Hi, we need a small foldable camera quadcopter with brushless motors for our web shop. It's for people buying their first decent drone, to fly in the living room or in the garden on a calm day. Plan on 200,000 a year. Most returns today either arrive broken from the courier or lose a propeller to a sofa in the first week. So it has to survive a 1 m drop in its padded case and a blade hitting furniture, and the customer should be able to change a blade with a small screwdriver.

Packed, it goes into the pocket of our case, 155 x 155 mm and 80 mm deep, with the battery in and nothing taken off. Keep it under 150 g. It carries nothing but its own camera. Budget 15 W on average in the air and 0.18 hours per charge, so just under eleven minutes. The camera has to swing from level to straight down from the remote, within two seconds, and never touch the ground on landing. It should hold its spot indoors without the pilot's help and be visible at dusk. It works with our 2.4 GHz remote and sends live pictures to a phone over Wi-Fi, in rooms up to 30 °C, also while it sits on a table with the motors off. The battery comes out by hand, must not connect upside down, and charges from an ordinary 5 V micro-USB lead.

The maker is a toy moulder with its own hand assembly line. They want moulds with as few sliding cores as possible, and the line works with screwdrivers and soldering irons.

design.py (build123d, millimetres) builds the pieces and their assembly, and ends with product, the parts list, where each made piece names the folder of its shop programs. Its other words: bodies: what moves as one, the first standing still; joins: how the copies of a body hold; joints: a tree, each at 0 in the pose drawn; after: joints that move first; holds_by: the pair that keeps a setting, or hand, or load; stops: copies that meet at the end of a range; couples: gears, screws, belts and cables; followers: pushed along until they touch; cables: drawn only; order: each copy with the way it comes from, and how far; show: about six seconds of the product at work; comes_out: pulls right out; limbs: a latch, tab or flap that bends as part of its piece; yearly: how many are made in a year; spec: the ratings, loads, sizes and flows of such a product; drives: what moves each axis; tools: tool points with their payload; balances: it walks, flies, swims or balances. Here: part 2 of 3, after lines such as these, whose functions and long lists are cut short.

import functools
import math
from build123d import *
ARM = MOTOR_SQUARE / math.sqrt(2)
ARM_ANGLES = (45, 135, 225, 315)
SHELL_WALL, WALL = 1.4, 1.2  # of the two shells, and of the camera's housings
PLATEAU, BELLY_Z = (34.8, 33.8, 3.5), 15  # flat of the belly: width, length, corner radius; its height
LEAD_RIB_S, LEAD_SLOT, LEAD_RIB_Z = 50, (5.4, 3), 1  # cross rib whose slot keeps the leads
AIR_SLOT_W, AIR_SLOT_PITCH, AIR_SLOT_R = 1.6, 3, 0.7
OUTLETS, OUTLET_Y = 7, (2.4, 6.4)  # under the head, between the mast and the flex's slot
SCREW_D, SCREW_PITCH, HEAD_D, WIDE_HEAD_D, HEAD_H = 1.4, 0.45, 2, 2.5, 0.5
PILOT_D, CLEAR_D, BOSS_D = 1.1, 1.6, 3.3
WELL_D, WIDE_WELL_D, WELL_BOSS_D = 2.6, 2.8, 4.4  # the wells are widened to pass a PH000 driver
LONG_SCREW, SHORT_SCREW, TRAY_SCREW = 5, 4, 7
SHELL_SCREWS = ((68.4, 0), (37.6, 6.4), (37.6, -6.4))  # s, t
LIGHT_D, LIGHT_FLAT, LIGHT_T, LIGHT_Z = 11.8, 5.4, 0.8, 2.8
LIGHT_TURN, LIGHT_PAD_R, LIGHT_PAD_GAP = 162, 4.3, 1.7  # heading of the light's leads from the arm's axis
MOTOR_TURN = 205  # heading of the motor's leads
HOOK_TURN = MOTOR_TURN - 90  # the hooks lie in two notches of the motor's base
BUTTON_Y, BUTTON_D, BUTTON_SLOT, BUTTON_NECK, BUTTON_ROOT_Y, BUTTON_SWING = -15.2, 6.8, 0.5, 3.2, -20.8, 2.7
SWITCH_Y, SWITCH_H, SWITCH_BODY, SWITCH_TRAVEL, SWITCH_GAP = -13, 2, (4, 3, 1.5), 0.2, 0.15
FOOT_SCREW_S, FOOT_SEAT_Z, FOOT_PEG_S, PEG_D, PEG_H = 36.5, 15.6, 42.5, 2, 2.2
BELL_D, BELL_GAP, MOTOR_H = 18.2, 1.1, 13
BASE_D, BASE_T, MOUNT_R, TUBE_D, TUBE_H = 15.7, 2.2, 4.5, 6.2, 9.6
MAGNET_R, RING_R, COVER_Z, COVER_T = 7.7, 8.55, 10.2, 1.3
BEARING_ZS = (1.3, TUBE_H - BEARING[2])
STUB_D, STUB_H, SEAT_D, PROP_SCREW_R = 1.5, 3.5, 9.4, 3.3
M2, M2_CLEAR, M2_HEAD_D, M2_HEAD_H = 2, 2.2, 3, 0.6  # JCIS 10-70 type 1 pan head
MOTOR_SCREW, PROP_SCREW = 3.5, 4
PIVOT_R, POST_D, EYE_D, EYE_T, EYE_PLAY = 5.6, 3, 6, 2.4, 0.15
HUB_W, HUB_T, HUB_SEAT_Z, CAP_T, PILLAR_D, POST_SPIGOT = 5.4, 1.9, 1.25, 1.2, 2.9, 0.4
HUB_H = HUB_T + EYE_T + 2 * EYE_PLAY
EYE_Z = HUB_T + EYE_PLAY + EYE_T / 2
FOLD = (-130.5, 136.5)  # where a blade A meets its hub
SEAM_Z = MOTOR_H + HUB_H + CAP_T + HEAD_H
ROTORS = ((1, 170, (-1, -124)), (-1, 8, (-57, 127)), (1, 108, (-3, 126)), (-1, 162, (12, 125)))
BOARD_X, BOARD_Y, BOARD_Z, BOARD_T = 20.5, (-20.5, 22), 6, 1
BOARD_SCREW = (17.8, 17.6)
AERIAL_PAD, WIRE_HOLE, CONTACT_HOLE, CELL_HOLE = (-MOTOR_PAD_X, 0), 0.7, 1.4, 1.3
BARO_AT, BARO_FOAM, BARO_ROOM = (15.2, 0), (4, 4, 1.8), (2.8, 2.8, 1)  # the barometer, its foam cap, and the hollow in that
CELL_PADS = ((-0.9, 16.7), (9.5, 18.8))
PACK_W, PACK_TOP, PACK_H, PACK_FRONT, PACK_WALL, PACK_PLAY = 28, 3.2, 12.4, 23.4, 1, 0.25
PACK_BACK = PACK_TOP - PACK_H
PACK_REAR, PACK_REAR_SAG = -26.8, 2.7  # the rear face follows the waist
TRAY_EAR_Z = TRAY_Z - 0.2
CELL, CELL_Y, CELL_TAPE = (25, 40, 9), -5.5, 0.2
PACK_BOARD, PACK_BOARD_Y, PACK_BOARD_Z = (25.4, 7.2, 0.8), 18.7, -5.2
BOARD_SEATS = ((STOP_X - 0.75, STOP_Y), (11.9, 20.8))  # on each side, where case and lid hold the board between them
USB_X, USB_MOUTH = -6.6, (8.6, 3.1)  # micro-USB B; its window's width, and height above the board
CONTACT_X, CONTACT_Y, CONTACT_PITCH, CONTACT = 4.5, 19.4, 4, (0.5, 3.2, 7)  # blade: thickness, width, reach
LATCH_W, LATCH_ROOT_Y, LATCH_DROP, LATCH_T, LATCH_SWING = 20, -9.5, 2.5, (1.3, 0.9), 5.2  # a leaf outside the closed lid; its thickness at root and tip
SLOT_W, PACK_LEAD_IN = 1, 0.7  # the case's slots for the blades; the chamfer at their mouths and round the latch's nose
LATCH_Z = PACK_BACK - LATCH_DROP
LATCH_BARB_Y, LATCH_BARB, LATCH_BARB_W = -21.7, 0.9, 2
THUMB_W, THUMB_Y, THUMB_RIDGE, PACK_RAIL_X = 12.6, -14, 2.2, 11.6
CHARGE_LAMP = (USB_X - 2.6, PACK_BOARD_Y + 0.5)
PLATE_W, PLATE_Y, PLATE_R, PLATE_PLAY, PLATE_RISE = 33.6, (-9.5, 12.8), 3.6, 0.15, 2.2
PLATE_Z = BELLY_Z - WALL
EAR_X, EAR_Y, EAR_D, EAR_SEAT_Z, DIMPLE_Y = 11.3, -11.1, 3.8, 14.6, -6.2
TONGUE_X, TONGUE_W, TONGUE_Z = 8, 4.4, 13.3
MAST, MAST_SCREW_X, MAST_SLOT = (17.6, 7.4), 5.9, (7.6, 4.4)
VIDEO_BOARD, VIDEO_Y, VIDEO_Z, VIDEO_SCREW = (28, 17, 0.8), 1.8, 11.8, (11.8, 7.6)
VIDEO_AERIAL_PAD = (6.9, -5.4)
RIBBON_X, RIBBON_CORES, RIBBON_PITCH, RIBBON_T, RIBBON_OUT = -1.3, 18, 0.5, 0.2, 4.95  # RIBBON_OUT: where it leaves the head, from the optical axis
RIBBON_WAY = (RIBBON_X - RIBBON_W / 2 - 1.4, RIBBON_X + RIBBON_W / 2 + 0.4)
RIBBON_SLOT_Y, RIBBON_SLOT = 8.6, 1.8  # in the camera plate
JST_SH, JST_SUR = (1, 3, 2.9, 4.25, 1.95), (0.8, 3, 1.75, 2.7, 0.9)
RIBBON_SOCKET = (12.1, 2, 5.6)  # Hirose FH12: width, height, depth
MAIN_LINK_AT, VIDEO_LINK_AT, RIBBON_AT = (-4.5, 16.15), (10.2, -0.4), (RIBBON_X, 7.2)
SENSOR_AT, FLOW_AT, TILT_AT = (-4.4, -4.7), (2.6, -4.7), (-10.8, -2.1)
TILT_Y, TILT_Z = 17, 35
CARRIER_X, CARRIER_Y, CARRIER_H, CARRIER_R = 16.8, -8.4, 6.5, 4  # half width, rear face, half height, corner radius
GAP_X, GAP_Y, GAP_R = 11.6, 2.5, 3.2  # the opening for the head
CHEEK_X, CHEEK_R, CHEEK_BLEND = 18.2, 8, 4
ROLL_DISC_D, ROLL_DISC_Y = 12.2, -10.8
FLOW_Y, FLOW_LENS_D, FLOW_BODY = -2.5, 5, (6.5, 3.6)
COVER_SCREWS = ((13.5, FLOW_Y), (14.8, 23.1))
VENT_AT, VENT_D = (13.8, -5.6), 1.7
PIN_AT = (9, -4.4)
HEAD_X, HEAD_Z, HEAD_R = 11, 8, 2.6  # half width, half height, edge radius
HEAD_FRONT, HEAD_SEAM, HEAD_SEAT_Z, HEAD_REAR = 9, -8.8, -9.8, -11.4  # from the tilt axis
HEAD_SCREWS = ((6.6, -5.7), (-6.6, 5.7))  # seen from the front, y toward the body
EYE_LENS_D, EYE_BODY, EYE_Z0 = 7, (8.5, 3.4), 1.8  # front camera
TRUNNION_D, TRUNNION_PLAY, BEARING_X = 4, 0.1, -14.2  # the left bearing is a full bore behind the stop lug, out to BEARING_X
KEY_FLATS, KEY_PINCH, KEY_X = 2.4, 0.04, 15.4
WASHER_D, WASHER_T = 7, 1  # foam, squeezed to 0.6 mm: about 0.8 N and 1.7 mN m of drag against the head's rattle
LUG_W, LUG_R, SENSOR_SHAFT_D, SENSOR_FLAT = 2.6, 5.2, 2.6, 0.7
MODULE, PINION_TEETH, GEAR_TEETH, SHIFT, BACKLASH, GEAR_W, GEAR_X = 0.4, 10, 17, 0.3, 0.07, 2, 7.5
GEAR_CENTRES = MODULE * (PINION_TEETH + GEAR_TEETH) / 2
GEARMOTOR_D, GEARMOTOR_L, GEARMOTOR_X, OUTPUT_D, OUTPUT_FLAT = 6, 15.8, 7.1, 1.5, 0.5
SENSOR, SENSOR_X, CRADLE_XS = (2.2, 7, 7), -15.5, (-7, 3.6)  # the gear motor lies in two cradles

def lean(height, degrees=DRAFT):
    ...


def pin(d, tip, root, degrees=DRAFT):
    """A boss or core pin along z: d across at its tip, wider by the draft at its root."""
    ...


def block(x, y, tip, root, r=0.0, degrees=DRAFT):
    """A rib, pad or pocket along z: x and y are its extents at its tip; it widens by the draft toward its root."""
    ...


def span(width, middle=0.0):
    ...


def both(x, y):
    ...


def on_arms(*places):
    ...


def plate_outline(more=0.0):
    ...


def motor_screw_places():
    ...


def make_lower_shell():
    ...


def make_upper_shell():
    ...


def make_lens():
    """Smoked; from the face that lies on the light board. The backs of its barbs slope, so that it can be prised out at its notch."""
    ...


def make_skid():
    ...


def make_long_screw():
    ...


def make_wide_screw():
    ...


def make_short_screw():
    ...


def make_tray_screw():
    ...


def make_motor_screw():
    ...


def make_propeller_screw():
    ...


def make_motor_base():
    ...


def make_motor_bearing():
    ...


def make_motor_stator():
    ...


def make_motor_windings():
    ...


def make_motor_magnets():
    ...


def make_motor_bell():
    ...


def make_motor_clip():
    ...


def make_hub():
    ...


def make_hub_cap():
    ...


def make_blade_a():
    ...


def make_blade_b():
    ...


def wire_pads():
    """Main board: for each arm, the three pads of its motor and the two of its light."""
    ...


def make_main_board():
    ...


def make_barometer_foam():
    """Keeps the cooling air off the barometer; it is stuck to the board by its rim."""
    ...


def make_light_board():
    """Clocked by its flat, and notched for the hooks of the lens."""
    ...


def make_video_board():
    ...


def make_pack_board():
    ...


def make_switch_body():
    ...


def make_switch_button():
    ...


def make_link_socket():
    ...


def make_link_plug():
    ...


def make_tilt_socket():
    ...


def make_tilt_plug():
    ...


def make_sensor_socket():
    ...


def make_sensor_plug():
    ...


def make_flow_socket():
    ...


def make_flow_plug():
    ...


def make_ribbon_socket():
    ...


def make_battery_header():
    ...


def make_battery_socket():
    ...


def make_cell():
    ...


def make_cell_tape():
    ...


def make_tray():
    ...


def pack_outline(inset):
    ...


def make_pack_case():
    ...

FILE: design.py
def latch_gap(width, rear):
    """The room between the lid and its latch, from the root back to rear; both faces have draft."""
    floor, leaf = PACK_BACK - 0.16, LATCH_Z + LATCH_T[0]
    f = (rear - LATCH_ROOT_Y) / (PACK_REAR - LATCH_ROOT_Y)
    with BuildPart() as gap:
        with BuildSketch(Plane.YZ) as section:
            Polygon((LATCH_ROOT_Y, floor), (rear, floor + 0.16 * f), (rear, leaf - (LATCH_T[0] - LATCH_T[1]) * f), (LATCH_ROOT_Y, leaf), align=None)
            fillet(section.vertices().group_by(Axis.X)[-1], 0.45)
        extrude(amount=width / 2, both=True)
    return gap.part


def make_pack_lid():
    """Closed but for the charge lamp's hole. The latch stands off its outside and is stopped by it, over the case's rear wall; the cell keeps 1.2 mm to swell in."""
    rim = PACK_BACK + PACK_WALL
    with BuildPart() as latch:
        add(block(span(LATCH_W), (PACK_REAR + 0.6, LATCH_ROOT_Y + LATCH_T[0]), LATCH_Z, PACK_BACK + 0.5))
        chamfer(latch.faces().sort_by(Axis.Y)[-1].edges().sort_by(Axis.Z)[:3], PACK_LEAD_IN)  # leads the nose into the bay's mouth and past the thumb's notch
        add(block(span(THUMB_W - 2), (PACK_REAR + 0.7, PACK_REAR + 1.9), LATCH_Z - THUMB_RIDGE, LATCH_Z + 0.2, 0.4))  # ridge to pull the pack by
        with BuildSketch(*[Plane.YZ.offset(side * ((LATCH_W - LATCH_BARB_W) / 2 - 0.1)) for side in (1, -1)]):  # barbs
            Polygon((LATCH_BARB_Y, LATCH_Z + 0.3), (LATCH_BARB_Y, LATCH_Z - LATCH_BARB), (LATCH_BARB_Y + 0.4, LATCH_Z - LATCH_BARB), (LATCH_BARB_Y + 3.6, LATCH_Z + 0.3), align=None)
        extrude(amount=LATCH_BARB_W / 2, both=True)
        add(latch_gap(LATCH_W + 2, PACK_REAR), mode=Mode.SUBTRACT)
    with BuildPart() as lid:
        extrude(Pos(0, 0, PACK_BACK) * pack_outline(0), PACK_WALL, dir=(0, 0, 1))
        chamfer(lid.faces().sort_by(Axis.Z)[0].edges(), 0.45)
        with BuildSketch(Plane.XY.offset(rim)):  # tongue that places the lid for welding
            add(pack_outline(PACK_WALL + 0.08))
            offset(amount=-0.8, mode=Mode.SUBTRACT)
        extrude(amount=0.8)
        with Locations([place for seat in BOARD_SEATS for place in both(*seat)]):
            add(block(span(1.2), span(1.2), PACK_BOARD_Z, PACK_BACK + 0.5))  # posts under the board
        add(block(span(USB_MOUTH[0] - 0.1, USB_X), (PACK_FRONT - 1.3, PACK_FRONT - 0.1), PACK_BOARD_Z, rim - 0.2))
        add(latch.part)
        with Locations(CHARGE_LAMP):
            add(pin(1.2, rim + 0.5, PACK_BACK - 0.5), mode=Mode.SUBTRACT)
    return lid.part


# ---- Camera unit

def mast(inset, tip, root):
    return block(span(MAST[0] - 2 * inset), span(MAST[1] - 2 * inset, FLOW_Y), tip, root, MAST[1] / 2 - inset - 0.2)


def tongues():
    with BuildPart() as part:
        with BuildSketch(Plane.YZ.offset(TONGUE_X - TONGUE_W / 2)):
            y = PLATE_Y[1]
            Polygon((y - 1.1, PLATE_Z + 0.2), (y - 1.05, TONGUE_Z - 1), (y + 1.5, TONGUE_Z - 1), (y + 1.5, TONGUE_Z - 0.35), (y + 1, TONGUE_Z), (y, TONGUE_Z), (y, PLATE_Z + 0.2), align=None)
        extrude(amount=TONGUE_W, dir=(1, 0, 0))
        mirror(about=Plane.YZ)
    return part.part


def air_outlets():
    """Slots in the camera plate's deck, over the video board"""
    deck = BELLY_Z + PLATE_RISE
    with BuildPart() as slots, GridLocations(AIR_SLOT_PITCH, 0, OUTLETS, 1):
        add(block(span(AIR_SLOT_W), OUTLET_Y, deck - WALL - 0.1, deck + 1, AIR_SLOT_R))
    return slots.solids()


def make_camera_plate():
    top, deck = TILT_Z - CARRIER_H, BELLY_Z + PLATE_RISE
    with BuildPart() as room:
        add(block(span(PLATE_W - 6.2), (PLATE_Y[0] + 3.1, PLATE_Y[1] - 3.1), deck - WALL, PLATE_Z - 1, 1.2, 25))
        add(mast(WALL - 0.1, top - WALL, PLATE_Z))
        with Locations(*both(MAST_SCREW_X, FLOW_Y)):
            add(pin(BOSS_D, top - 4, top), mode=Mode.SUBTRACT)
        with Locations(*both(MAST_SCREW_X + 2, FLOW_Y)):
            add(block(span(4), span(MAST[1]), top - 4, top), mode=Mode.SUBTRACT)  # the bosses grow out of the mast's ends
    with BuildPart() as plate:
        extrude(Pos(0, 0, PLATE_Z) * plate_outline(), WALL, dir=(0, 0, 1))
        add(block(span(PLATE_W - 4.4), (PLATE_Y[0] + 1.6, PLATE_Y[1] - 1.6), deck, BELLY_Z, PLATE_R - 1.6, 25))
        fillet(plate.faces().sort_by(Axis.Z)[-1].edges(), 0.8)
        add(mast(0, top, BELLY_Z))  # imitates the yaw motor of a gimbal
        add(room.part, mode=Mode.SUBTRACT)
        add(tongues())
        with Locations(*both(*VIDEO_SCREW)):
            add(pin(BOSS_D, VIDEO_Z + VIDEO_BOARD[2], deck - 0.6))
            add(pin(PILOT_D, VIDEO_Z + SHORT_SCREW + 0.5, VIDEO_Z, 0.5), mode=Mode.SUBTRACT)
        with Locations(*both(EAR_X, EAR_Y)):
            add([pin(WELL_D, EAR_SEAT_Z, BELLY_Z + 1), pin(CLEAR_D, BELLY_Z, PLATE_Z - 1, 0.5)], mode=Mode.SUBTRACT)
        with Locations(*both(EAR_X, DIMPLE_Y)):
            add(pin(2.2, deck - 0.35, deck + 1, 10), mode=Mode.SUBTRACT)
        with Locations(*both(MAST_SCREW_X, FLOW_Y)):
            add(pin(PILOT_D, top - 5, top + 1, 0.5), mode=Mode.SUBTRACT)
        add(block(span(MAST_SLOT[0]), span(MAST_SLOT[1], FLOW_Y), top + 1, top - 2, 0.6), mode=Mode.SUBTRACT)
        add(block(RIBBON_WAY, span(RIBBON_SLOT, RIBBON_SLOT_Y), deck - WALL - 0.1, deck + 1, 0.5, 5), mode=Mode.SUBTRACT)  # passes the flex and the gear motor's plug
        add(air_outlets(), mode=Mode.SUBTRACT)
    return plate.part


def carrier_body(side, inset=0.0, past=0.0):
    """Half of the U-shaped carrier, from its seam at z = 0, with its round cheeks and the disc that imitates a roll motor."""
    height = CARRIER_H - inset
    with BuildPart() as body:
        add(block(span(2 * (CARRIER_X - inset)), (CARRIER_Y + inset, TILT_Y + CARRIER_R), side * height, -side * 2, CARRIER_R - inset))
        fillet(body.faces().sort_by(Axis.Z)[-(side > 0)].edges(), 1.5 - inset)
        split(bisect_by=Plane.XZ.offset(-TILT_Y + 1), keep=Keep.TOP)
        with BuildSketch(Plane.XY.shift_origin((0, TILT_Y))) as cheeks:
            x, r = CHEEK_X - inset, CHEEK_R - inset
            Polygon((-x, 0), (x, 0), (x, 1), (x - 0.3, r), (0.3 - x, r), (-x, 1), align=None)
            fillet(cheeks.vertices().group_by(Axis.Y)[-1], 1 - 0.6 * inset)
        revolve(axis=Axis((0, TILT_Y, 0), (1, 0, 0)))
        if not inset:  # the cheeks rise from the flat in a blend
            reach = math.sqrt((r + CHEEK_BLEND) ** 2 - (height + CHEEK_BLEND) ** 2)
            with BuildSketch(Plane.YZ):
                centre = (TILT_Y - reach, side * (height + CHEEK_BLEND))
                Polygon((TILT_Y, 0), centre, (centre[0], 0), align=None)
                with Locations(centre):
                    Circle(CHEEK_BLEND, mode=Mode.SUBTRACT)
            extrude(amount=CARRIER_X - 1.5, both=True)
        with BuildSketch() as disc:
            y, r = ROLL_DISC_Y + inset, ROLL_DISC_D / 2 - inset
            Polygon((0, y), (1, y), (r, y + 0.25), (r, CARRIER_Y + 2), (0, CARRIER_Y + 2), align=None)
            fillet(disc.vertices().group_by(Axis.X)[-1].sort_by(Axis.Y)[0], 0.6 - 0.3 * inset)
        revolve(axis=Axis.Y)
        add(block(span(2 * (GAP_X + inset) - 0.04), (GAP_Y - inset, 40), -side * 2.5, side * 10, GAP_R + inset, 0.7), mode=Mode.SUBTRACT)
        split(bisect_by=Plane.XY.offset(-side * past), keep=Keep.TOP if side > 0 else Keep.BOTTOM)
    return body.part


def cover_screw_places():
    return [place for x, y in COVER_SCREWS for place in both(x, y)]


def trunnion_seats(side):
    """Notches in the cheeks. Left: the stop lug's quadrant, and behind it a bore that closes all round the trunnion. Right: the seat that pinches the gear's flats."""
    half, axis = LUG_W / 2 + 0.02, Plane.YZ.shift_origin((0, TILT_Y, 0))
    with BuildPart() as seats:
        with BuildSketch(axis.offset(-GAP_X + 0.3)):
            Circle(LUG_R + 0.4)
            Polygon((-CHEEK_R, -half), (half + 0.06, -half), (half - 0.02, CHEEK_R), (-CHEEK_R, CHEEK_R), align=None, mode=Mode.INTERSECT)
        extrude(amount=-WALL - 0.6)
        add(block((-GAP_X - WALL - 0.1, 0), span(20, TILT_Y), side * 6, -side * 6, degrees=0.5), mode=Mode.INTERSECT)
        with BuildSketch(axis.offset(-GAP_X + 0.3)):
            Circle((TRUNNION_D + TRUNNION_PLAY) / 2)
        extrude(amount=BEARING_X + GAP_X - 0.6)
        add(axis * block(span(TRUNNION_D), span(KEY_FLATS - KEY_PINCH), KEY_X + 0.2, GAP_X - 0.3, degrees=0.5))
        with BuildSketch(Plane.XZ.offset(-TILT_Y)):  # lead-in for the foam washer
            Polygon((GAP_X - 0.3, -1), (GAP_X + 0.45, 0), (GAP_X - 0.3, 1), align=None)
        extrude(amount=WASHER_D / 2 + 0.2, both=True)
    return seats.part


def carrier_room(side):
    with BuildPart() as room:
        add(carrier_body(side, WALL, 1))
        with Locations(cover_screw_places()):
            add(pin(WELL_BOSS_D + 0.6, 0, side * 8), mode=Mode.SUBTRACT)
        add(block((BEARING_X, -GAP_X - 1), (TILT_Y - 3.8, COVER_SCREWS[1][1] - 1), 0, side * 8, degrees=0.5), mode=Mode.SUBTRACT)  # left bearing
        for y in (TILT_Y - 2.6, TILT_Y + 2.6):  # cradle for the sensor
            add(block(span(5.4, -14.9), span(1.1, y), side * 1.6, side * 8) - block((SENSOR_X - SENSOR[0] / 2 - 0.05, -GAP_X), span(4, y), side * (SENSOR[2] / 2 + 0.03), 0), mode=Mode.SUBTRACT)
        add(block(span(1, KEY_X - 0.7), span(7.4, TILT_Y), 0, side * 8), mode=Mode.SUBTRACT)  # second seat for the key
    return room.part


def make_carrier():
    floor = WALL - CARRIER_H
    with BuildPart() as carrier:
        add(carrier_body(-1))
        add(mast(-1.15, -CARRIER_H - 1, -CARRIER_H + 1) - mast(-0.1, -CARRIER_H, -CARRIER_H - 2))  # collar round the mast
        add([carrier_room(-1), trunnion_seats(-1)], mode=Mode.SUBTRACT)
        with Locations(*both(2.8, FLOW_Y - 2.9), (2.8, FLOW_Y + 2.9)):
            add(block(span(1.4), span(1.1), CARRIER_H - WALL - FLOW_BODY[1] - 0.03, floor - 0.3))  # posts under the downward camera
        add(block(span(1.2, 2.8), (FLOW_Y + 2.9, GAP_Y - 0.6), 0, floor - 0.3))  # ties the front post to the wall
        with Locations(cover_screw_places()):
            add(pin(PILOT_D, WALL - SHORT_SCREW - 0.5, 1, 0.5), mode=Mode.SUBTRACT)
        with Locations(*both(MAST_SCREW_X, FLOW_Y)):
            add(pin(CLEAR_D, -CARRIER_H - 0.5, floor + 0.5, 0.5), mode=Mode.SUBTRACT)
        add(block(span(MAST_SLOT[0]), span(MAST_SLOT[1], FLOW_Y), -CARRIER_H - 0.5, floor + 0.5, 0.6), mode=Mode.SUBTRACT)
        with Locations(*both(*PIN_AT)):
            add(pin(1.3, 1.4, floor - 0.3))  # pins that place the cover
            add(pin(2.4, 0, floor - 0.3))
    return carrier.part


def make_carrier_cover():
    roof = CARRIER_H - WALL
    with BuildPart() as cover:
        add(carrier_body(1))
        add([carrier_room(1), trunnion_seats(1)], mode=Mode.SUBTRACT)
        with Locations(*both(FLOW_BODY[0] / 2 + 0.6, FLOW_Y)):
            add(block(span(1), span(5), roof - 2.4, roof + 0.3))  # pocket of the downward camera
        with Locations(*both(*PIN_AT)):
            add(pin(3.5, 0, roof + 0.3))
            add(pin(1.4, 4, -1, 0.5), mode=Mode.SUBTRACT)
        with Locations(cover_screw_places()):
            add([pin(WELL_D, WALL, CHEEK_R + 1, 0.6), pin(CLEAR_D, 2, -1, 0.5)], mode=Mode.SUBTRACT)
        with Locations(*both(*COVER_SCREWS[1])):
            add(block(span(WELL_D - 0.6), (0, 3), WALL, CHEEK_R), mode=Mode.SUBTRACT)  # the front wells run out of the cheeks, with no feather edge
        with Locations((0, FLOW_Y)):
            add(pin(FLOW_LENS_D + 0.2, CARRIER_H + 0.5, roof - 0.1), mode=Mode.SUBTRACT)
        with Locations(*both(*VENT_AT)):
            add(pin(VENT_D, CARRIER_H + 0.5, -1, 0.5), mode=Mode.SUBTRACT)
    return cover.part


def head_outline(z, inset=0.0):
    """The head's section, across its optical axis z, with draft to both sides of the trunnions."""
    inset += lean(z, 0.6)
    with BuildSketch(Plane.XY.offset(z)) as outline:
        RectangleRounded(2 * (HEAD_X - inset), 2 * (HEAD_Z - inset), max(HEAD_R - inset, 0.8))
    return outline.sketch


def head_room():
    front = HEAD_FRONT - WALL
    with BuildPart() as room:
        add(block(span(2 * (HEAD_X - WALL - 0.1)), span(2 * (HEAD_Z - WALL - 0.1)), front, HEAD_SEAM - 1, HEAD_R - WALL, 0.6))
        fillet(room.faces().sort_by(Axis.Z)[-1].edges(), 1.1)
        with Locations(HEAD_SCREWS):
            add(pin(3, HEAD_SEAM, HEAD_FRONT, 0.5), mode=Mode.SUBTRACT)
        add(pin(EYE_LENS_D + 2, EYE_Z0 + EYE_BODY[1], HEAD_FRONT), mode=Mode.SUBTRACT)  # seat of the camera
        with Locations((2.4, EYE_BODY[0] / 2 + 1.7), (2.4, -EYE_BODY[0] / 2 - 1.7)):
            add(block(span(1), span(3.1), EYE_Z0 + 0.8, HEAD_FRONT), mode=Mode.SUBTRACT)
        add(block(span(1, CRADLE_XS[0]), span(2 * HEAD_Z), GEARMOTOR_D / 2 - GEAR_CENTRES + 0.02, HEAD_FRONT, degrees=0.5), mode=Mode.SUBTRACT)  # keeps the gear motor in its cradle
    return room.part


def gear_bore(reach=2):
    return Plane.YZ * pin(TRUNNION_D + TRUNNION_PLAY, HEAD_X - WALL - 0.3, HEAD_X + reach, 0.5)


def make_head_shell():
    with BuildPart() as head:
        loft([head_outline(z) for z in (HEAD_SEAM, 0, HEAD_FRONT)], ruled=True)
        fillet(head.faces().sort_by(Axis.Z)[-1].edges(), HEAD_R - 0.3)
        with BuildSketch(Plane.YZ.offset(0.6 - HEAD_X)):  # thrust collar, which the foam washer presses onto the left cheek
            Circle(TRUNNION_D / 2 + 1)
        extrude(amount=HEAD_X - 0.6 - GAP_X + 0.05)
        with BuildSketch(Plane.YZ.offset(0.6 - HEAD_X)):  # stop lug
            Rectangle(LUG_R, LUG_W, align=(Align.MAX, Align.CENTER))
        extrude(amount=HEAD_X - 0.6 - GAP_X - WALL + 0.15)
        with BuildSketch(Plane.YZ.offset(0.6 - HEAD_X)):  # trunnion
            Circle(TRUNNION_D / 2)
        extrude(amount=HEAD_X - 0.6 + BEARING_X)
        with BuildSketch(Plane.YZ.offset(0.6 - HEAD_X)):  # D shaft for the sensor
            Circle(SENSOR_SHAFT_D / 2)
            with Locations((0, SENSOR_FLAT)):
                Rectangle(4, 2, align=(Align.CENTER, Align.MIN), mode=Mode.SUBTRACT)
        extrude(amount=HEAD_X - 0.6 + SENSOR_X - SENSOR[0] / 2 - 0.2)
        add([head_room(), gear_bore()], mode=Mode.SUBTRACT)
        with Locations(HEAD_SCREWS):
            add(pin(PILOT_D, HEAD_SEAM + 6, HEAD_SEAM - 1, 0.5), mode=Mode.SUBTRACT)
        add(pin(EYE_LENS_D + 0.1, HEAD_FRONT + 1, EYE_Z0, 0.5), mode=Mode.SUBTRACT)
        add(pin(EYE_LENS_D + 2.4, HEAD_FRONT - 0.35, HEAD_FRONT + 1, 45), mode=Mode.SUBTRACT)  # bezel
    return head.part


def make_head_back():
    bevel = HEAD_SEAM - HEAD_REAR
    with BuildPart() as room:
        loft([head_outline(HEAD_SEAM + 0.4, 1), head_outline(HEAD_REAR + 1.1, bevel + 0.4)], ruled=True)
        with Locations(HEAD_SCREWS):
            add(pin(WELL_BOSS_D - 0.2, HEAD_SEAM, HEAD_REAR), mode=Mode.SUBTRACT)
    with BuildPart() as back:
        loft([head_outline(HEAD_SEAM), head_outline(HEAD_SEAM - 0.6), head_outline(HEAD_REAR, bevel - 0.4)], ruled=True)
        add(room.part, mode=Mode.SUBTRACT)
        for x in CRADLE_XS:
            add(block(span(1, x), span(GEARMOTOR_D + 1.9), -GEAR_CENTRES + 2, HEAD_REAR + 0.6))
        with Locations((2.9, -3.75), (-2.9, 3.75)):
            add(block(span(2.4), span(1), EYE_Z0 - 0.03, HEAD_REAR + 0.6, degrees=0.5))  # posts behind the camera
        with BuildSketch(Plane.YZ), Locations((0, -GEAR_CENTRES)):
            Polygon((-3.02, -3), (3.02, -3), (3.06, 3), (-3.06, 3), align=None)
        extrude(amount=8, both=True, mode=Mode.SUBTRACT)
        with Locations(HEAD_SCREWS):
            add([pin(WELL_D, HEAD_SEAT_Z, HEAD_REAR - 1), pin(CLEAR_D, HEAD_REAR, HEAD_SEAM + 1, 0.5)], mode=Mode.SUBTRACT)
        add(block(RIBBON_WAY, span(1.1, -RIBBON_OUT), HEAD_REAR - 0.2, HEAD_SEAM, 0.4), mode=Mode.SUBTRACT)  # the flex goes through end first
        add(block((CRADLE_XS[0] + 1.2, RIBBON_X + 2), (-RIBBON_OUT - 0.3, -RIBBON_OUT + 1.6), HEAD_REAR - 0.2, HEAD_SEAM, 0.4), mode=Mode.SUBTRACT)  # and the gear motor's plug here
    return back.part


def gear_outline(teeth, shift):
    """Involute spur teeth of 20 degrees, the first along +x."""
    pitch, angle = MODULE * teeth / 2, math.radians(20)
    base, root, tip = pitch * math.cos(angle), pitch - MODULE * (1.25 - shift), pitch + MODULE * (0.9 + shift)
    involute = lambda r: math.tan(a := math.acos(min(base / r, 1))) - a
    half = lambda r: (MODULE * (math.pi / 2 + 2 * shift * math.tan(angle)) - BACKLASH / 2) / (2 * pitch) + involute(pitch) - involute(r)
    polar = lambda r, a: (r * math.cos(a), r * math.sin(a))
    with BuildSketch() as outline:
        with BuildLine():
            for k in range(teeth):
                at = 2 * math.pi * k / teeth
                for side in (-1, 1):
                    Line(polar(root, at + side * half(base)), polar(base, at + side * half(base)))
                    Spline(*[polar(r, at + side * half(r)) for r in (base + (tip - base) * f for f in (0, 0.15, 0.5, 1))])
                Line(polar(tip, at - half(tip)), polar(tip, at + half(tip)))
                Line(polar(root, at + half(base)), polar(root, at + 2 * math.pi / teeth - half(base)))
        make_face()
    return outline.sketch


def d_section(d, flat):
    with BuildSketch() as section:
        Circle(d / 2)
        with Locations((0, flat)):
            Rectangle(d, d, align=(Align.CENTER, Align.MIN), mode=Mode.SUBTRACT)
    return section.sketch


def make_tilt_pinion():
    with BuildPart() as pinion:
        extrude(gear_outline(PINION_TEETH, SHIFT), GEAR_W, dir=(0, 0, 1))
        extrude(d_section(OUTPUT_D - 0.04, OUTPUT_FLAT - 0.02), GEAR_W, dir=(0, 0, 1), mode=Mode.SUBTRACT)
    return pinion.part


def make_trunnion_gear():
    """Stands still, its flats wedged between the cheek's two halves: the head turns on its journal, and the pinion walks round its teeth."""
    shoulder, end = GAP_X - 0.1 - GEAR_X, KEY_X - GEAR_X
    with BuildPart() as gear:
        extrude(gear_outline(GEAR_TEETH, -SHIFT), GEAR_W, dir=(0, 0, 1))
        Cylinder(TRUNNION_D / 2, shoulder, align=(Align.CENTER, Align.CENTER, Align.MIN))
        with BuildPart():
            add(pin(TRUNNION_D - 0.1, end, shoulder, 0.5))
            add(block(span(TRUNNION_D + 1), span(KEY_FLATS), end, shoulder, degrees=0.5), mode=Mode.INTERSECT)
        add(pin(1.6, shoulder - 1, -1), mode=Mode.SUBTRACT)
    return gear.part


def make_friction_washer():
    """At its free thickness."""
    with BuildPart() as washer:
        Cylinder(WASHER_D / 2, WASHER_T, align=(Align.CENTER, Align.CENTER, Align.MIN))
        Hole(TRUNNION_D / 2)
    return washer.part


def make_gear_motor_case():
    with BuildPart() as case:
        Cylinder(GEARMOTOR_D / 2, GEARMOTOR_L, align=(Align.CENTER, Align.CENTER, Align.MAX))
        with BuildSketch():
            RectangleRounded(GEARMOTOR_D, GEARMOTOR_D, 1.2)
        extrude(amount=-6.5)  # gearbox
        Hole(OUTPUT_D / 2 + 0.02, 2)
    return case.part


def make_gear_motor_output():
    with BuildPart() as shaft:
        with Locations((0, 0, -2)):
            Cylinder(OUTPUT_D / 2, 2 + GEAR_X + GEAR_W - GEARMOTOR_X, align=(Align.CENTER, Align.CENTER, Align.MIN))
        with Locations((0, OUTPUT_FLAT, GEAR_X - GEARMOTOR_X)):
            Box(2, 1, 4, align=(Align.CENTER, Align.MIN, Align.MIN), mode=Mode.SUBTRACT)
    return shaft.part


def make_sensor_case():
    with BuildPart() as case:
        Box(SENSOR[1], SENSOR[2], SENSOR[0])
        chamfer(case.edges().filter_by(Axis.Z), 0.4)
        Hole(2.25)
    return case.part


def make_sensor_rotor():
    with BuildPart() as rotor:
        Cylinder(2.2, SENSOR[0])
        extrude(d_section(SENSOR_SHAFT_D + 0.04, SENSOR_FLAT + 0.02), SENSOR[0], both=True, mode=Mode.SUBTRACT)
    return rotor.part


def camera_module(body, lens_d, lens_h):
    with BuildPart() as module:
        Box(body[0], body[0], body[1], align=(Align.CENTER, Align.CENTER, Align.MIN))
        Cylinder(lens_d / 2, body[1] + lens_h, align=(Align.CENTER, Align.CENTER, Align.MIN))
        with Locations((0, 0, body[1] + lens_h)):
            Cone(0.2 * lens_d, 0.38 * lens_d, 0.5, align=(Align.CENTER, Align.CENTER, Align.MAX), mode=Mode.SUBTRACT)
            with Locations((0, 0, -0.2 - lens_d / 3)):
                Sphere(lens_d / 3)
    return module.part


def make_front_camera():
    return camera_module(EYE_BODY, EYE_LENS_D, HEAD_FRONT - 0.4 - EYE_Z0 - EYE_BODY[1])


def make_downward_camera():
    return camera_module(FLOW_BODY, FLOW_LENS_D, WALL - 0.1)


# ---- Places

CRAFT = Pos(0, 0, SEAM_Z)
FLIP = Rot(180, 0, 0)
ALONG_X = Rot(0, 90, 0)
PODS = [CRAFT * place for place in on_arms((ARM, 0))]
MOTORS = [pod * Rot(0, 0, MOTOR_TURN) * FLIP for pod in PODS]
BELLS = [Pos(pod.position) * Rot(0, 0, heading) * FLIP for pod, (_, heading, _) in zip(PODS, ROTORS)]
HUBS = [bell * Pos(0, 0, MOTOR_H) for bell in BELLS]
PIVOTS = [[hub * Rot(0, 0, turn) * Pos(PIVOT_R, 0) for turn in (0, 180)] for hub in HUBS]
BLADES = [[pivot * Pos(0, 0, EYE_Z) * Rot(0, 0, -fold) for pivot, fold in zip(pair, folds)] for pair, (_, _, folds) in zip(PIVOTS, ROTORS)]
LIGHTS = [pod * Rot(0, 0, LIGHT_TURN) * Pos(0, 0, LIGHT_Z) for pod in PODS]
CARRIER = CRAFT * Pos(0, 0, TILT_Z)
HEAD = CARRIER * Pos(0, TILT_Y) * Rot(-90, 0, 0)
GEARMOTOR = HEAD * Pos(GEARMOTOR_X, 0, -GEAR_CENTRES) * ALONG_X
OUTPUT = GEARMOTOR * Rot(0, 0, 180 / PINION_TEETH)
TILT_SENSOR = HEAD * Pos(SENSOR_X, 0) * ALONG_X * Rot(0, 0, 90)
SWITCH = CRAFT * Pos(0, SWITCH_Y, BOARD_Z + BOARD_T)
LINKS = [CRAFT * Pos(*MAIN_LINK_AT, BOARD_Z + BOARD_T) * Rot(0, 0, 180), CRAFT * Pos(*VIDEO_LINK_AT, VIDEO_Z) * FLIP]
SENSOR_SOCKET, FLOW_SOCKET = (CRAFT * Pos(*place, VIDEO_Z) * FLIP for place in (SENSOR_AT, FLOW_AT))
TILT_SOCKET, RIBBON_END = (CRAFT * Pos(*place, VIDEO_Z) * Rot(0, 180, 0) for place in (TILT_AT, RIBBON_AT))
CELL_Z = PACK_TOP - PACK_WALL - CELL_TAPE - CELL[2] / 2

if __name__ == "__main__":
    skid, lens, light_board, hub, hub_cap, blade_a, blade_b = make_skid(), make_lens(), make_light_board(), make_hub(), make_hub_cap(), make_blade_a(), make_blade_b()
    motor_base, stator, windings, bearing = make_motor_base(), make_motor_stator(), make_motor_windings(), make_motor_bearing()
    bell, magnets, clip = make_motor_bell(), make_motor_magnets(), make_motor_clip()
    long_screw, wide_screw, short_screw, tray_screw = make_long_screw(), make_wide_screw(), make_short_screw(), make_tray_screw()
    motor_screw, propeller_screw, link_socket, link_plug = make_motor_screw(), make_propeller_screw(), make_link_socket(), make_link_plug()
    assembly = Compound(children=[
        CRAFT * make_lower_shell(),  # Lower shell-1
        CRAFT * make_upper_shell(),  # Upper shell-1
        *[CRAFT * Rot(0, 0, turn) * skid for turn in (0, 180)],  # Skid
        *[pod * Rot(0, 0, HOOK_TURN) * Pos(0, 0, LIGHT_Z + LIGHT_T) * lens for pod in PODS],  # Pod lens
        *[place * light_board for place in LIGHTS],  # Light board
        *[place * motor_base for place in MOTORS],  # Motor base
        *[place * stator for place in MOTORS],  # Motor stator
        *[place * windings for place in MOTORS],  # Motor windings
        *[place * Pos(0, 0, z) * bearing for place in MOTORS for z in BEARING_ZS],  # Motor bearing
        *[place * bell for place in BELLS],  # Motor bell
        *[place * magnets for place in BELLS],  # Motor magnets
        *[place * clip for place in BELLS],  # Motor clip
        *[pod * place * Pos(0, 0, SHELL_WALL) * motor_screw for pod in PODS for place in motor_screw_places()],  # Motor screw
        *[place * hub for place in HUBS],  # Propeller hub
        *[place * Pos(0, 0, HUB_H) * hub_cap for place in HUBS],  # Hub cap
        *[place * blade_a for pair in BLADES[0::2] for place in pair],  # Blade A
        *[place * blade_b for pair in BLADES[1::2] for place in pair],  # Blade B
        *[place * Pos(0, y, HUB_SEAT_Z) * propeller_screw for place in HUBS for y in (PROP_SCREW_R, -PROP_SCREW_R)],  # Propeller screw
        CRAFT * Pos(0, 0, BOARD_Z) * make_main_board(),  # Main board-1
        CRAFT * Pos(*BARO_AT, BOARD_Z + BOARD_T) * make_barometer_foam(),  # Barometer foam-1
        SWITCH * make_switch_body(),  # Power switch-1
        SWITCH * make_switch_button(),  # Power switch plunger-1
        CRAFT * Pos(CONTACT_X, CONTACT_Y, BOARD_Z) * make_battery_header(),  # Battery header-1
        *[place * link_socket for place in LINKS],  # Link socket
        *[place * link_plug for place in LINKS],  # Link plug
        CRAFT * make_tray(),  # Battery tray-1
        CRAFT * make_pack_case(),  # Pack case-1
        CRAFT * make_pack_lid(),  # Pack lid-1
        CRAFT * Pos(0, CELL_Y, CELL_Z) * make_cell(),  # Cell-1
        CRAFT * Pos(0, CELL_Y - 2, PACK_TOP - PACK_WALL) * make_cell_tape(),  # Cell tape-1

        CRAFT * Pos(0, 0, PACK_BOARD_Z) * make_pack_board(),  # Pack board-1
        CRAFT * Pos(CONTACT_X, CONTACT_Y, PACK_BOARD_Z + PACK_BOARD[2]) * make_battery_socket(),  # Battery socket-1
        CRAFT * make_camera_plate(),  # Camera plate-1
        CRAFT * Pos(0, 0, VIDEO_Z) * make_video_board(),  # Video board-1
        RIBBON_END * make_ribbon_socket(),  # Ribbon socket-1
        TILT_SOCKET * make_tilt_socket(),  # Tilt socket-1
        TILT_SOCKET * make_tilt_plug(),  # Tilt plug-1
        SENSOR_SOCKET * make_sensor_socket(),  # Sensor socket-1
        SENSOR_SOCKET * make_sensor_plug(),  # Sensor plug-1
        FLOW_SOCKET * make_flow_socket(),  # Flow socket-1
        FLOW_SOCKET * make_flow_plug(),  # Flow plug-1
        CARRIER * make_carrier(),  # Carrier-1
        CARRIER * make_carrier_cover(),  # Carrier cover-1
        CARRIER * Pos(0, FLOW_Y, CARRIER_H - WALL - FLOW_BODY[1]) * make_downward_camera(),  # Downward camera-1
        HEAD * make_head_shell(),  # Head shell-1
        HEAD * make_head_back(),  # Head back-1
        HEAD * Pos(0, 0, EYE_Z0) * make_front_camera(),  # Front camera-1
        GEARMOTOR * make_gear_motor_case(),  # Gear motor-1
        OUTPUT * make_gear_motor_output(),  # Gear motor shaft-1
        OUTPUT * Pos(0, 0, GEAR_X - GEARMOTOR_X) * make_tilt_pinion(),  # Tilt pinion-1
        HEAD * Pos(GEAR_X, 0) * ALONG_X * make_trunnion_gear(),  # Trunnion gear-1
        HEAD * Pos(HEAD_X, 0) * ALONG_X * make_friction_washer(),  # Friction washer-1
        TILT_SENSOR * make_sensor_case(),  # Tilt sensor-1
        TILT_SENSOR * make_sensor_rotor(),  # Tilt sensor rotor-1
        *[CRAFT * place * Pos(0, 0, SHELL_WALL) * long_screw for place in on_arms(*SHELL_SCREWS)],  # Long screw
        *[CRAFT * place * Pos(0, 0, FOOT_SEAT_Z) * wide_screw for place in on_arms((FOOT_SCREW_S, 0))],  # Wide screw
        *[CARRIER * Pos(x, y, WALL - CARRIER_H) * wide_screw for x, y in both(MAST_SCREW_X, FLOW_Y)],  # Wide screw
        *[CRAFT * Pos(x, y, TRAY_EAR_Z) * FLIP * tray_screw for side in (1, -1) for x, y in both(BOARD_SCREW[0], side * BOARD_SCREW[1])],  # Tray screw
        *[pivot * Pos(0, 0, HUB_H + CAP_T) * short_screw for pair in PIVOTS for pivot in pair],  # Short screw
        *[HEAD * Pos(x, y, HEAD_SEAT_Z) * FLIP * short_screw for x, y in HEAD_SCREWS],  # Short screw
        *[CRAFT * Pos(x, y, VIDEO_Z) * FLIP * short_screw for x, y in both(*VIDEO_SCREW)],  # Short screw
        *[CARRIER * Pos(x, y, WALL) * short_screw for x, y in cover_screw_places()],  # Short screw
        *[CRAFT * Pos(x, y, EAR_SEAT_Z) * short_screw for x, y in both(EAR_X, EAR_Y)],  # Short screw
    ])


# ---- Product

def at(place, x=0.0, y=0.0, z=0.0):
    return [round(v, 3) for v in (place * Pos(x, y, z)).position]


def copies(name, first, last=None):
    return [f"{name}-{k}" for k in range(first, (last or first) + 1)]


def way(body, place, point, direction):
    """A point of a cable, given in the frame of a place."""
    start = Vector(at(place, *point))
    return [body, list(start), [round(v, 3) for v in (Vector(at(place, *(Vector(point) + Vector(direction)))) - start).normalized()]]


def cable(d, colour, *through):
    return {"d": d, "finish": f"{colour} plastic", "through": list(through)}


def pole(place, series, poles, n, outward=-1):
    """The end of a lead at the back of its plug; it runs into the plug, or out of it."""
    return way("frame", place, ((n - (poles - 1) / 2) * series[0], series[4], series[2] / 2), (0, outward, 0))


def arm_leads(k):
    """Three motor leads and two light leads: round the neck's boss, through the rib's slot and outside the tray's ear.
    Their ends lie flat on pads on the main board's open face, where they are soldered by colour before the tray goes on.
    The light board comes with its leads on; their ends are pushed out through the side of the lens cup, above the motor's base."""
    arm, leads = CRAFT * Rot(0, 0, ARM_ANGLES[k]), []
    pads = wire_pads()[k]
    sx, sy = (math.copysign(1, v) for v in pads[0])

    def ending(n, d):
        x, z = 22.2 + 0.85 * n, BOARD_Z - d / 2
        return [way("frame", CRAFT, (sx * x, sy * 18, 3.6), (-sx * 0.1, -sy, 0.3)), way("frame", CRAFT, (sx * x, pads[n][1] + sy * 2.4, z - 0.8), (0, -sy, 0.2)), way("frame", CRAFT, (*pads[n], z), (-sx, 0, 0))]

    for n, colour in enumerate(("red", "black", "blue")):
        side = (1 - n) * 0.85 * sx * sy
        leads.append(cable(0.8, colour, way("frame", MOTORS[k], (4.45, -side, 1.4), (1, 0, 0)), way("frame", arm, (SHELL_SCREWS[0][0], -3.3 + side, -1), (-1, 0, 0.1)),
                           way("frame", arm, (LEAD_RIB_S, -0.9 + side, 1.8), (-1, 0, 0)), way("frame", arm, (38, sx * sy * 0.9 + side, 1.6), (-1, 0, 0)), *ending(n, 0.8)))
    for n, colour in enumerate(("white", "yellow")):
        side = (n - 0.5) * 0.7
        leads.append(cable(0.6, colour, way("frame", LIGHTS[k], (LIGHT_PAD_R, (0.5 - n) * LIGHT_PAD_GAP, 0), (0, 0, -1)), way("frame", LIGHTS[k], (LIGHT_PAD_R + 2.6, -side * 1.6, -2.3), (1, 0, 0)),
                           way("frame", arm, (SHELL_SCREWS[0][0], 3.3 + side, 0.7), (-1, 0, 0.05)), way("frame", arm, (LEAD_RIB_S, 1.6 + side, 2.8), (-1, 0, 0)),
                           way("frame", arm, (38, -sx * sy * (1.4 + side), 2.8), (-1, -sx * sy * 0.1, 0)), *ending(3 + n, 0.6)))
    return leads


def head_leads():
    """The camera's flex, drawn as its tracks, and the gear motor's two leads: down behind the head and through the camera plate.
    Their way is longest with the head level, and they have 4 mm to spare there; as it tilts down they slacken into a loop in front of the mast."""
    leads, deck = [], BELLY_Z + PLATE_RISE

    def down(x):
        return [way("head", HEAD, (x, -RIBBON_OUT, HEAD_SEAM), (0, 0, -1)), way("head", HEAD, (x, -RIBBON_OUT + 0.4, HEAD_REAR - 0.9), (0, 1, -1)),
                way("frame", CARRIER, (x, GAP_Y + 0.7, -CARRIER_H - 5), (0, -0.15, -1)), way("frame", CRAFT, (x, RIBBON_SLOT_Y - 3, deck + 1.6), (0, 1, 0)),
                way("frame", CRAFT, (x, RIBBON_SLOT_Y, deck - WALL / 2), (0, 0.1, -1)), way("frame", CRAFT, (x, RIBBON_SLOT_Y + 0.9, VIDEO_Z + 0.4), (0, 0, -1))]

    for n in range(RIBBON_CORES):
        x = (n - (RIBBON_CORES - 1) / 2) * RIBBON_PITCH
        start = way("head", HEAD, (x * 0.9, -EYE_BODY[0] / 2, EYE_Z0 + 0.2), (0, -1, -1))
        leads.append(cable(RIBBON_T, "#3a1418", start, *down(RIBBON_X + x), way("frame", RIBBON_END, (-x, 0, RIBBON_SOCKET[1] / 2), (0, -1, 0))))
    for n, colour in enumerate(("red", "black")):
        tail = GEARMOTOR_X - GEARMOTOR_L
        leads.append(cable(0.4, colour, way("head", HEAD, (tail, -1, -GEAR_CENTRES + 1 - 2 * n), (-1, -1, 0)), way("head", HEAD, (tail - 0.2, -3.9, -GEAR_CENTRES - 0.4 - n), (0.4, -1, -0.4)),
                           *down(RIBBON_WAY[0] + 0.95 - 0.45 * n), way("frame", CRAFT, (TILT_AT[0] + 0.4 - 0.8 * n, 5, VIDEO_Z - 2), (-0.4, -1, 0)), pole(TILT_SOCKET, JST_SUR, 2, n)))
    return leads


def carrier_leads():
    """Tilt sensor and downward camera: each plug is dropped through the mast before the video board goes on, and is plugged on its underside. The bow in the mast is their slack."""
    leads, rear = [], VIDEO_Y - VIDEO_BOARD[1] / 2

    def down(x, place, poles, n):
        end = pole(place, JST_SUR, poles, n)
        return [way("frame", CARRIER, (x, FLOW_Y - 1.4, -CARRIER_H), (0, 0, -1)), way("frame", CRAFT, (x, FLOW_Y + 2, BELLY_Z + 6), (0, 0, -1)),
                way("frame", CRAFT, (end[1][0], FLOW_Y - 1.6, BELLY_Z - 0.2), (0, -1, -0.2)), way("frame", CRAFT, (end[1][0], rear - 0.5, VIDEO_Z + 0.6), (0, 0, -1)), end]

    for n, colour in enumerate(("red", "white", "black")):
        z = -0.6 - 0.65 * n
        leads.append(cable(0.4, colour, way("frame", CARRIER, (SENSOR_X + 0.5, TILT_Y - SENSOR[1] / 2, 0.65 - 0.65 * n), (0, -1, 0)), way("frame", CARRIER, (-14.4, 5, z), (0, -1, 0)),
                           way("frame", CARRIER, (-10, -0.2, z), (1, -0.45, 0)), way("frame", CARRIER, (-5.4, -2.6, -1.9 + 0.65 * n), (1, -0.45, -0.15)), *down(0.7 * n - 2.6, SENSOR_SOCKET, 3, n)))
    for n, colour in enumerate(("red", "green", "yellow", "black")):
        x = 0.6 * n - 0.2
        leads.append(cable(0.4, colour, way("frame", CARRIER, (x, FLOW_Y - 1.4, CARRIER_H - WALL - FLOW_BODY[1]), (0, 0, -1)), *down(x, FLOW_SOCKET, 4, n)))
    return leads


def link_leads():
    """Plugged on the bare main board, and on the video board with the camera unit still in the hand; the 50 mm between lie in a loop between the two boards."""
    leads, z = [], BOARD_Z + BOARD_T + 2
    for n, colour in enumerate(("yellow", "white", "black", "red")):
        r = 0.7 * n
        loop = (((VIDEO_LINK_AT[0] - 5, -7.6 - r, z), (-1, 0, 0)), ((-8, -7.6 - r, z), (-1, 0, 0)), ((-12 - r, -3, z), (0, 1, 0)), ((-12 - r, 5, z), (0, 1, 0)), ((-8.4 - r / 2, 8.6 + r, z), (1, 0.4, 0)))
        leads.append(cable(0.6, colour, pole(LINKS[1], JST_SH, 4, n, 1), *(way("frame", CRAFT, *point) for point in loop), pole(LINKS[0], JST_SH, 4, n)))
    return leads


def aerials():
    """Quarter-wave wires for 2.4 GHz, soldered to the bare boards and laid along the inside of the lower shell."""
    return [cable(0.5, "grey", way("frame", CRAFT, (*AERIAL_PAD, BOARD_Z), (0, 0, -1)), way("frame", CRAFT, (-22, 0, 2.6), (-1, -0.4, -0.4)), way("frame", CRAFT, (-24.6, -6, 1.2), (0, -1, 0)), way("frame", CRAFT, (-26.5, -20, 1.2), (-0.3, -1, 0))),
            cable(0.5, "grey", way("frame", CRAFT, (*VIDEO_AERIAL_PAD, VIDEO_Z), (0, 0, -1)), way("frame", CRAFT, (10, -7.4, 10.9), (1, -0.1, 0)), way("frame", CRAFT, (21.6, 0, 8.6), (0.1, 1, 0)), way("frame", CRAFT, (23.4, 12, 7.6), (0.2, 1, 0)))]


def cell_leads():
    top = PACK_BOARD_Z + PACK_BOARD[2]
    return [cable(1, colour, way("pack", CRAFT, (x, CELL_Y + CELL[1] / 2 - 3.5, 0), (0, 1, 0)), way("pack", CRAFT, (x, y, top), (0, 0, -1))) for (x, y), colour in zip(CELL_PADS, ("black", "red"))]


def moulded(folder, material="ABS", finish="#eef0f6 plastic"):
    return {"folder": folder, "material": material, "finish": finish}


def board(folder):
    return {"folder": folder, "material": "FR4", "finish": "green"}


def bought(name, material, finish, grams, **more):
    return {"bought": name, "material": material, "finish": finish, "grams": grams, **more}


def thread(male, d, pitch, x, y, start, end):
    return {"male": male, "d": d, "pitch": pitch, "from": [x, y, start], "to": [x, y, end]}


def tapping_screw(length, head=HEAD_D):
    return bought(f"tapping screw for plastics {SCREW_D} x {length}, pan head {head} x {HEAD_H}, cross recess PH000", "steel", "blackened steel", round(0.015 * length, 2), threads=[thread(True, SCREW_D, -SCREW_PITCH, 0, 0, 0, -length)])


def m2_screw(length):
    return bought(f"precision screw JCIS 10-70 M2 x {length}, pan head, cross recess, with locking patch", "steel", "zinc steel", round(0.03 + 0.025 * length, 2), threads=[thread(True, M2, 0.4, 0, 0, 0, -length)])


def motor_parts(k):
    return [f"Motor {part}-{k}" for part in ("base", "stator", "windings", "bell", "magnets", "clip")] + copies("Motor bearing", 2 * k - 1, 2 * k)


def blade_copy(k, j):
    return f"Blade {'AB'[k % 2]}-{2 * (k // 2) + j + 1}"


def blade_name(k, j):
    return f"blade {k + 1}{'ab'[j]}"


def put(names, source=None, travel=30, **more):
    return {"put": names, **({"from": source, "travel": travel} if source else {}), **more}


MOTOR = "brushless outrunner motor 1504, 4800 KV, 3.7 V 3.5 A, 12 slots, 14 poles"
TILT_MOTOR = "planetary gear motor 6 mm, coreless 6 x 8, 136:1, 3 V 0.12 A, 200 rpm, 10 mN m at stall"
POT = "rotary position sensor 7 mm, 10k, hollow D rotor"
TACT = "tactile switch 4 x 3 x 2, surface mount, 1.6 N"
SUR_LEADS = (("Tilt", 2), ("Sensor", 3), ("Flow", 4))
VIDEO_SOCKETS = ["Link socket-2", "Ribbon socket-1", *(f"{name} socket-1" for name, _ in SUR_LEADS)]
BELLY_SIDE, BACK_SIDE, BEHIND, RIGHT, LEFT = [0, 0, 1], [0, 0, -1], [0, -1, 0], [1, 0, 0], [-1, 0, 0]
EACH_BLADE = [(k, j, fold) for k, (_, _, folds) in enumerate(ROTORS) for j, fold in enumerate(folds)]
MOUNT_XY = round(MOUNT_R / math.sqrt(2), 3)


def spun(turns):
    return {f"rotor {k}": 360 * turns for k in range(1, 5)}


product = {
    "name": "Brushless camera quadcopter with folding blades",
    "yearly": 200000,
    "pieces": {
        "Lower shell": moulded("lower_shell"), "Upper shell": moulded("upper_shell"), "Skid": moulded("skid"), "Battery tray": moulded("battery_tray"),
        "Pod lens": moulded("pod_lens", "PC", "#101318 plastic"),
        "Propeller hub": moulded("propeller_hub", "PA6"), "Hub cap": moulded("hub_cap", "PA6"), "Blade A": moulded("blade_a", "PA6"), "Blade B": moulded("blade_b", "PA6"),
        "Pack case": moulded("pack_case"), "Pack lid": moulded("pack_lid"),
        "Camera plate": moulded("camera_plate"), "Carrier": moulded("carrier"), "Carrier cover": moulded("carrier_cover"),
        "Head shell": moulded("head_shell"), "Head back": moulded("head_back"),
        "Tilt pinion": moulded("tilt_pinion", "acetal (POM)", "white plastic"), "Trunnion gear": moulded("trunnion_gear", "acetal (POM)", "white plastic"),
        "Main board": board("main_board"), "Light board": board("light_board"), "Video board": board("video_board"), "Pack board": board("pack_board"),
        "Motor base": bought(MOTOR, "aluminium", "black anodised", 0.85, threads=[thread(False, M2, 0.4, x * MOUNT_XY, y * MOUNT_XY, 0, BASE_T) for x in (1, -1) for y in (1, -1)]),
        "Motor stator": bought(MOTOR, "silicon steel", "green paint", 2.3),
        "Motor windings": bought(MOTOR, "copper", "copper", 1.6),
        "Motor bearing": bought(MOTOR, "bearing steel", "steel", 0.2),
        "Motor bell": bought(MOTOR, "aluminium and steel", "aluminium", 2.5, threads=[thread(False, M2, 0.4, 0, y, MOTOR_H, COVER_Z) for y in (PROP_SCREW_R, -PROP_SCREW_R)]),
        "Motor magnets": bought(MOTOR, "NdFeB", "nickel", 1.2),
        "Motor clip": bought(MOTOR, "spring steel", "blackened steel", 0.02),
        "Gear motor": bought(TILT_MOTOR, "steel and acetal", "black plastic", 1.2), "Gear motor shaft": bought(TILT_MOTOR, "steel", "steel", 0.05),
        "Tilt sensor": bought(POT, "PPS", "black plastic", 0.15), "Tilt sensor rotor": bought(POT, "PPS", "white plastic", 0.03),
        "Front camera": bought("camera module OV5640, fixed focus, 8.5 x 8.5, 720p JPEG at 30 frames/s, 8-bit parallel, 18-way flex 0.5 mm, 2.8 V and 1.5 V 0.3 W", "plastic and glass", "black plastic", 0.6),
        "Downward camera": bought("optical flow camera module, serial, 6.5 x 6.5, 3.3 V 0.1 W", "plastic and glass", "black plastic", 0.3),
        "Power switch": bought(TACT, "PA6", "steel", 0.05), "Power switch plunger": bought(TACT, "PA6", "black plastic", 0.01),
        "Link socket": bought("JST SH socket SM04B-SRSS-TB, 1 A", "PA6 and brass", "beige plastic", 0.1), "Link plug": bought("JST SH plug SHR-04V-S, 1 A", "PBT and bronze", "white plastic", 0.05),
        "Ribbon socket": bought("Hirose flex socket FH12-18S-0.5SH, 0.5 A", "PPS and bronze", "beige plastic", 0.2),
        **{f"{name} socket": bought(f"JST SUR socket SM0{poles}B-SURS-TF, 0.5 A", "PA6 and brass", "beige plastic", 0.03) for name, poles in SUR_LEADS},
        **{f"{name} plug": bought(f"JST SUR plug 0{poles}SUR-32S, 0.5 A", "PA6 and bronze", "white plastic", 0.02) for name, poles in SUR_LEADS},
        "Friction washer": bought("microcellular polyurethane foam washer 4 x 7 x 1", "foam", "black foam", 0.01),
        "Barometer foam": bought("open-cell polyurethane foam cap 4 x 4 x 1.8, with adhesive rim", "foam", "black foam", 0.01),
        "Battery header": bought("battery blade header, 2 poles, 4 mm pitch, 15 A", "brass in PA6", "brass", 0.3),
        "Battery socket": bought("battery blade socket, 2 poles, 4 mm pitch, 15 A", "phosphor bronze in PA6", "black plastic", 0.45),
        "Cell": bought("lithium polymer pouch cell 902540, 3.7 V, 900 mAh, 20 C, with protection board and thermistor", "foil pouch, lithium polymer", "silver foil", 18.5),
        "Cell tape": bought("double-sided foam tape 17 x 26 x 0.2", "foam", "white foam", 0.03),
        "Long screw": tapping_screw(LONG_SCREW), "Wide screw": tapping_screw(LONG_SCREW, WIDE_HEAD_D), "Short screw": tapping_screw(SHORT_SCREW), "Tray screw": tapping_screw(TRAY_SCREW),
        "Motor screw": m2_screw(MOTOR_SCREW), "Propeller screw": m2_screw(PROP_SCREW),
    },
    "bodies": {
        "frame": ["Lower shell-1"],
        **{f"rotor {k}": [f"{name}-{k}" for name in ("Motor bell", "Motor magnets", "Motor clip", "Propeller hub", "Hub cap")] + copies("Propeller screw", 2 * k - 1, 2 * k) + copies("Short screw", 2 * k - 1, 2 * k) for k in range(1, 5)},
        **{blade_name(k, j): [blade_copy(k, j)] for k, j, _ in EACH_BLADE},
        "head": ["Head shell-1", "Head back-1", "Front camera-1", "Gear motor-1", "Tilt sensor rotor-1", *copies("Short screw", 9, 10)],
        "pinion": ["Gear motor shaft-1", "Tilt pinion-1"],
        "pack": ["Pack case-1", "Pack lid-1", "Cell-1", "Cell tape-1", "Pack board-1", "Battery socket-1"],
        "plunger": ["Power switch plunger-1"],
    },
    "joins": [
        *[[f"Pod lens-{k}", "Lower shell-1", "snap"] for k in range(1, 5)],
        *[[part, "Main board-1", "solder"] for part in ("Power switch-1", "Battery header-1", "Link socket-1")],
        *[[socket, "Video board-1", "solder"] for socket in VIDEO_SOCKETS], ["Battery socket-1", "Pack board-1", "solder"],
        # Plugged, and held by their own friction lock
        *[[f"Link plug-{k}", f"Link socket-{k}", "press"] for k in (1, 2)], *[[f"{name} plug-1", f"{name} socket-1", "press"] for name, _ in SUR_LEADS],
        ["Tilt pinion-1", "Gear motor shaft-1", "press"],  # the flat carries the torque, and the head's wall keeps the pinion on
        ["Pack lid-1", "Pack case-1", "weld"],
        ["Cell tape-1", "Pack case-1", "glue"], ["Cell-1", "Cell tape-1", "glue"], ["Gear motor-1", "Head back-1", "glue"], ["Barometer foam-1", "Main board-1", "glue"],
    ],
    "joints": [
        *[{"name": f"rotor {k + 1}", "type": "hinge", "on": "frame", "moves": f"rotor {k + 1}", "at": at(PODS[k]), "axis": [0, 0, hand]} for k, (hand, _, _) in enumerate(ROTORS)],
        # The spin holds the blades out; at rest they are free to fold.
        *[{"name": blade_name(k, j), "type": "hinge", "on": f"rotor {k + 1}", "moves": blade_name(k, j), "at": at(BLADES[k][j]), "axis": [0, 0, 1], "holds_by": "load",
           "range": [limit - fold for limit in (FOLD if ROTORS[k][0] > 0 else (-FOLD[1], -FOLD[0]))], "after": {blade_name(k, 1 - j): -ROTORS[k][2][1 - j]}} for k, j, fold in EACH_BLADE],
        {"name": "tilt", "type": "hinge", "on": "frame", "moves": "head", "at": at(HEAD), "axis": [1, 0, 0], "range": [0, 90]},
        {"name": "tilt pinion", "type": "hinge", "on": "head", "moves": "pinion", "at": at(GEARMOTOR), "axis": [1, 0, 0]},
        {"name": "battery", "type": "slide", "on": "frame", "moves": "pack", "at": at(CRAFT, 0, 0, CELL_Z), "axis": BEHIND, "range": [0, 56], "comes_out": True, "after": {"latch": LATCH_SWING}, "holds_by": ["latch", "Upper shell-1"]},
        {"name": "switch", "type": "slide", "on": "frame", "moves": "plunger", "at": at(SWITCH, 0, 0, SWITCH_H), "axis": BACK_SIDE, "range": [0, SWITCH_TRAVEL], "holds_by": "hand"},  # the switch's own dome pushes it back
    ],
    "limbs": [
        {"name": "latch", "of": "Pack lid-1", "box": [[-LATCH_W / 2 - 0.3, PACK_REAR - 2, LATCH_Z - THUMB_RIDGE - 1], [LATCH_W / 2 + 0.3, LATCH_ROOT_Y - 0.5, PACK_BACK - 0.6]], "at": at(CRAFT, 0, LATCH_ROOT_Y - 0.5, LATCH_Z + LATCH_T[0] / 2), "axis": LEFT, "range": [0, LATCH_SWING]},
        {"name": "button", "of": "Lower shell-1", "box": [[-BUTTON_D / 2 - 0.2, BUTTON_ROOT_Y + 0.4, BOARD_Z + 2], [BUTTON_D / 2 + 0.2, BUTTON_Y + BUTTON_D / 2 + 0.2, BELLY_Z + 1]], "at": at(CRAFT, 0, BUTTON_ROOT_Y + 0.4, 12.4), "axis": LEFT, "range": [0, BUTTON_SWING]},
    ],
    "followers": [{"joint": "switch", "between": ["Power switch plunger-1", "button"], "toward": -1}],
    "stops": [{"joint": "tilt", "at": 0, "between": ["Head shell-1", "Carrier cover-1"]}, {"joint": "tilt", "at": 90, "between": ["Head shell-1", "Carrier-1"]},
              {"joint": "battery", "at": 0, "between": ["Pack case-1", "Battery tray-1"]}],
    "couples": [{"follows": "tilt pinion", "drive": "tilt", "ratio": GEAR_TEETH / PINION_TEETH, "between": ["Tilt pinion-1", "Trunnion gear-1"]}],
    "drives": [*[{"joint": f"rotor {k}", "by": [f"Motor stator-{k}", f"Motor bell-{k}"], "rated": 0.004, "peak": 0.006, "speed": 81000} for k in range(1, 5)],
               # A servo: the processor reads the tilt sensor and pulses the motor, so that the head follows at 60 of the 700 degrees a second that it would run free.
               {"joint": "tilt", "by": ["Gear motor-1", "Gear motor shaft-1"], "rated": 0.005, "peak": 0.015, "speed": 60}],
    "tools": [{"on": "Front camera-1", "at": at(HEAD, 0, 0, HEAD_FRONT), "payload_kg": 0}],
    "balances": True,
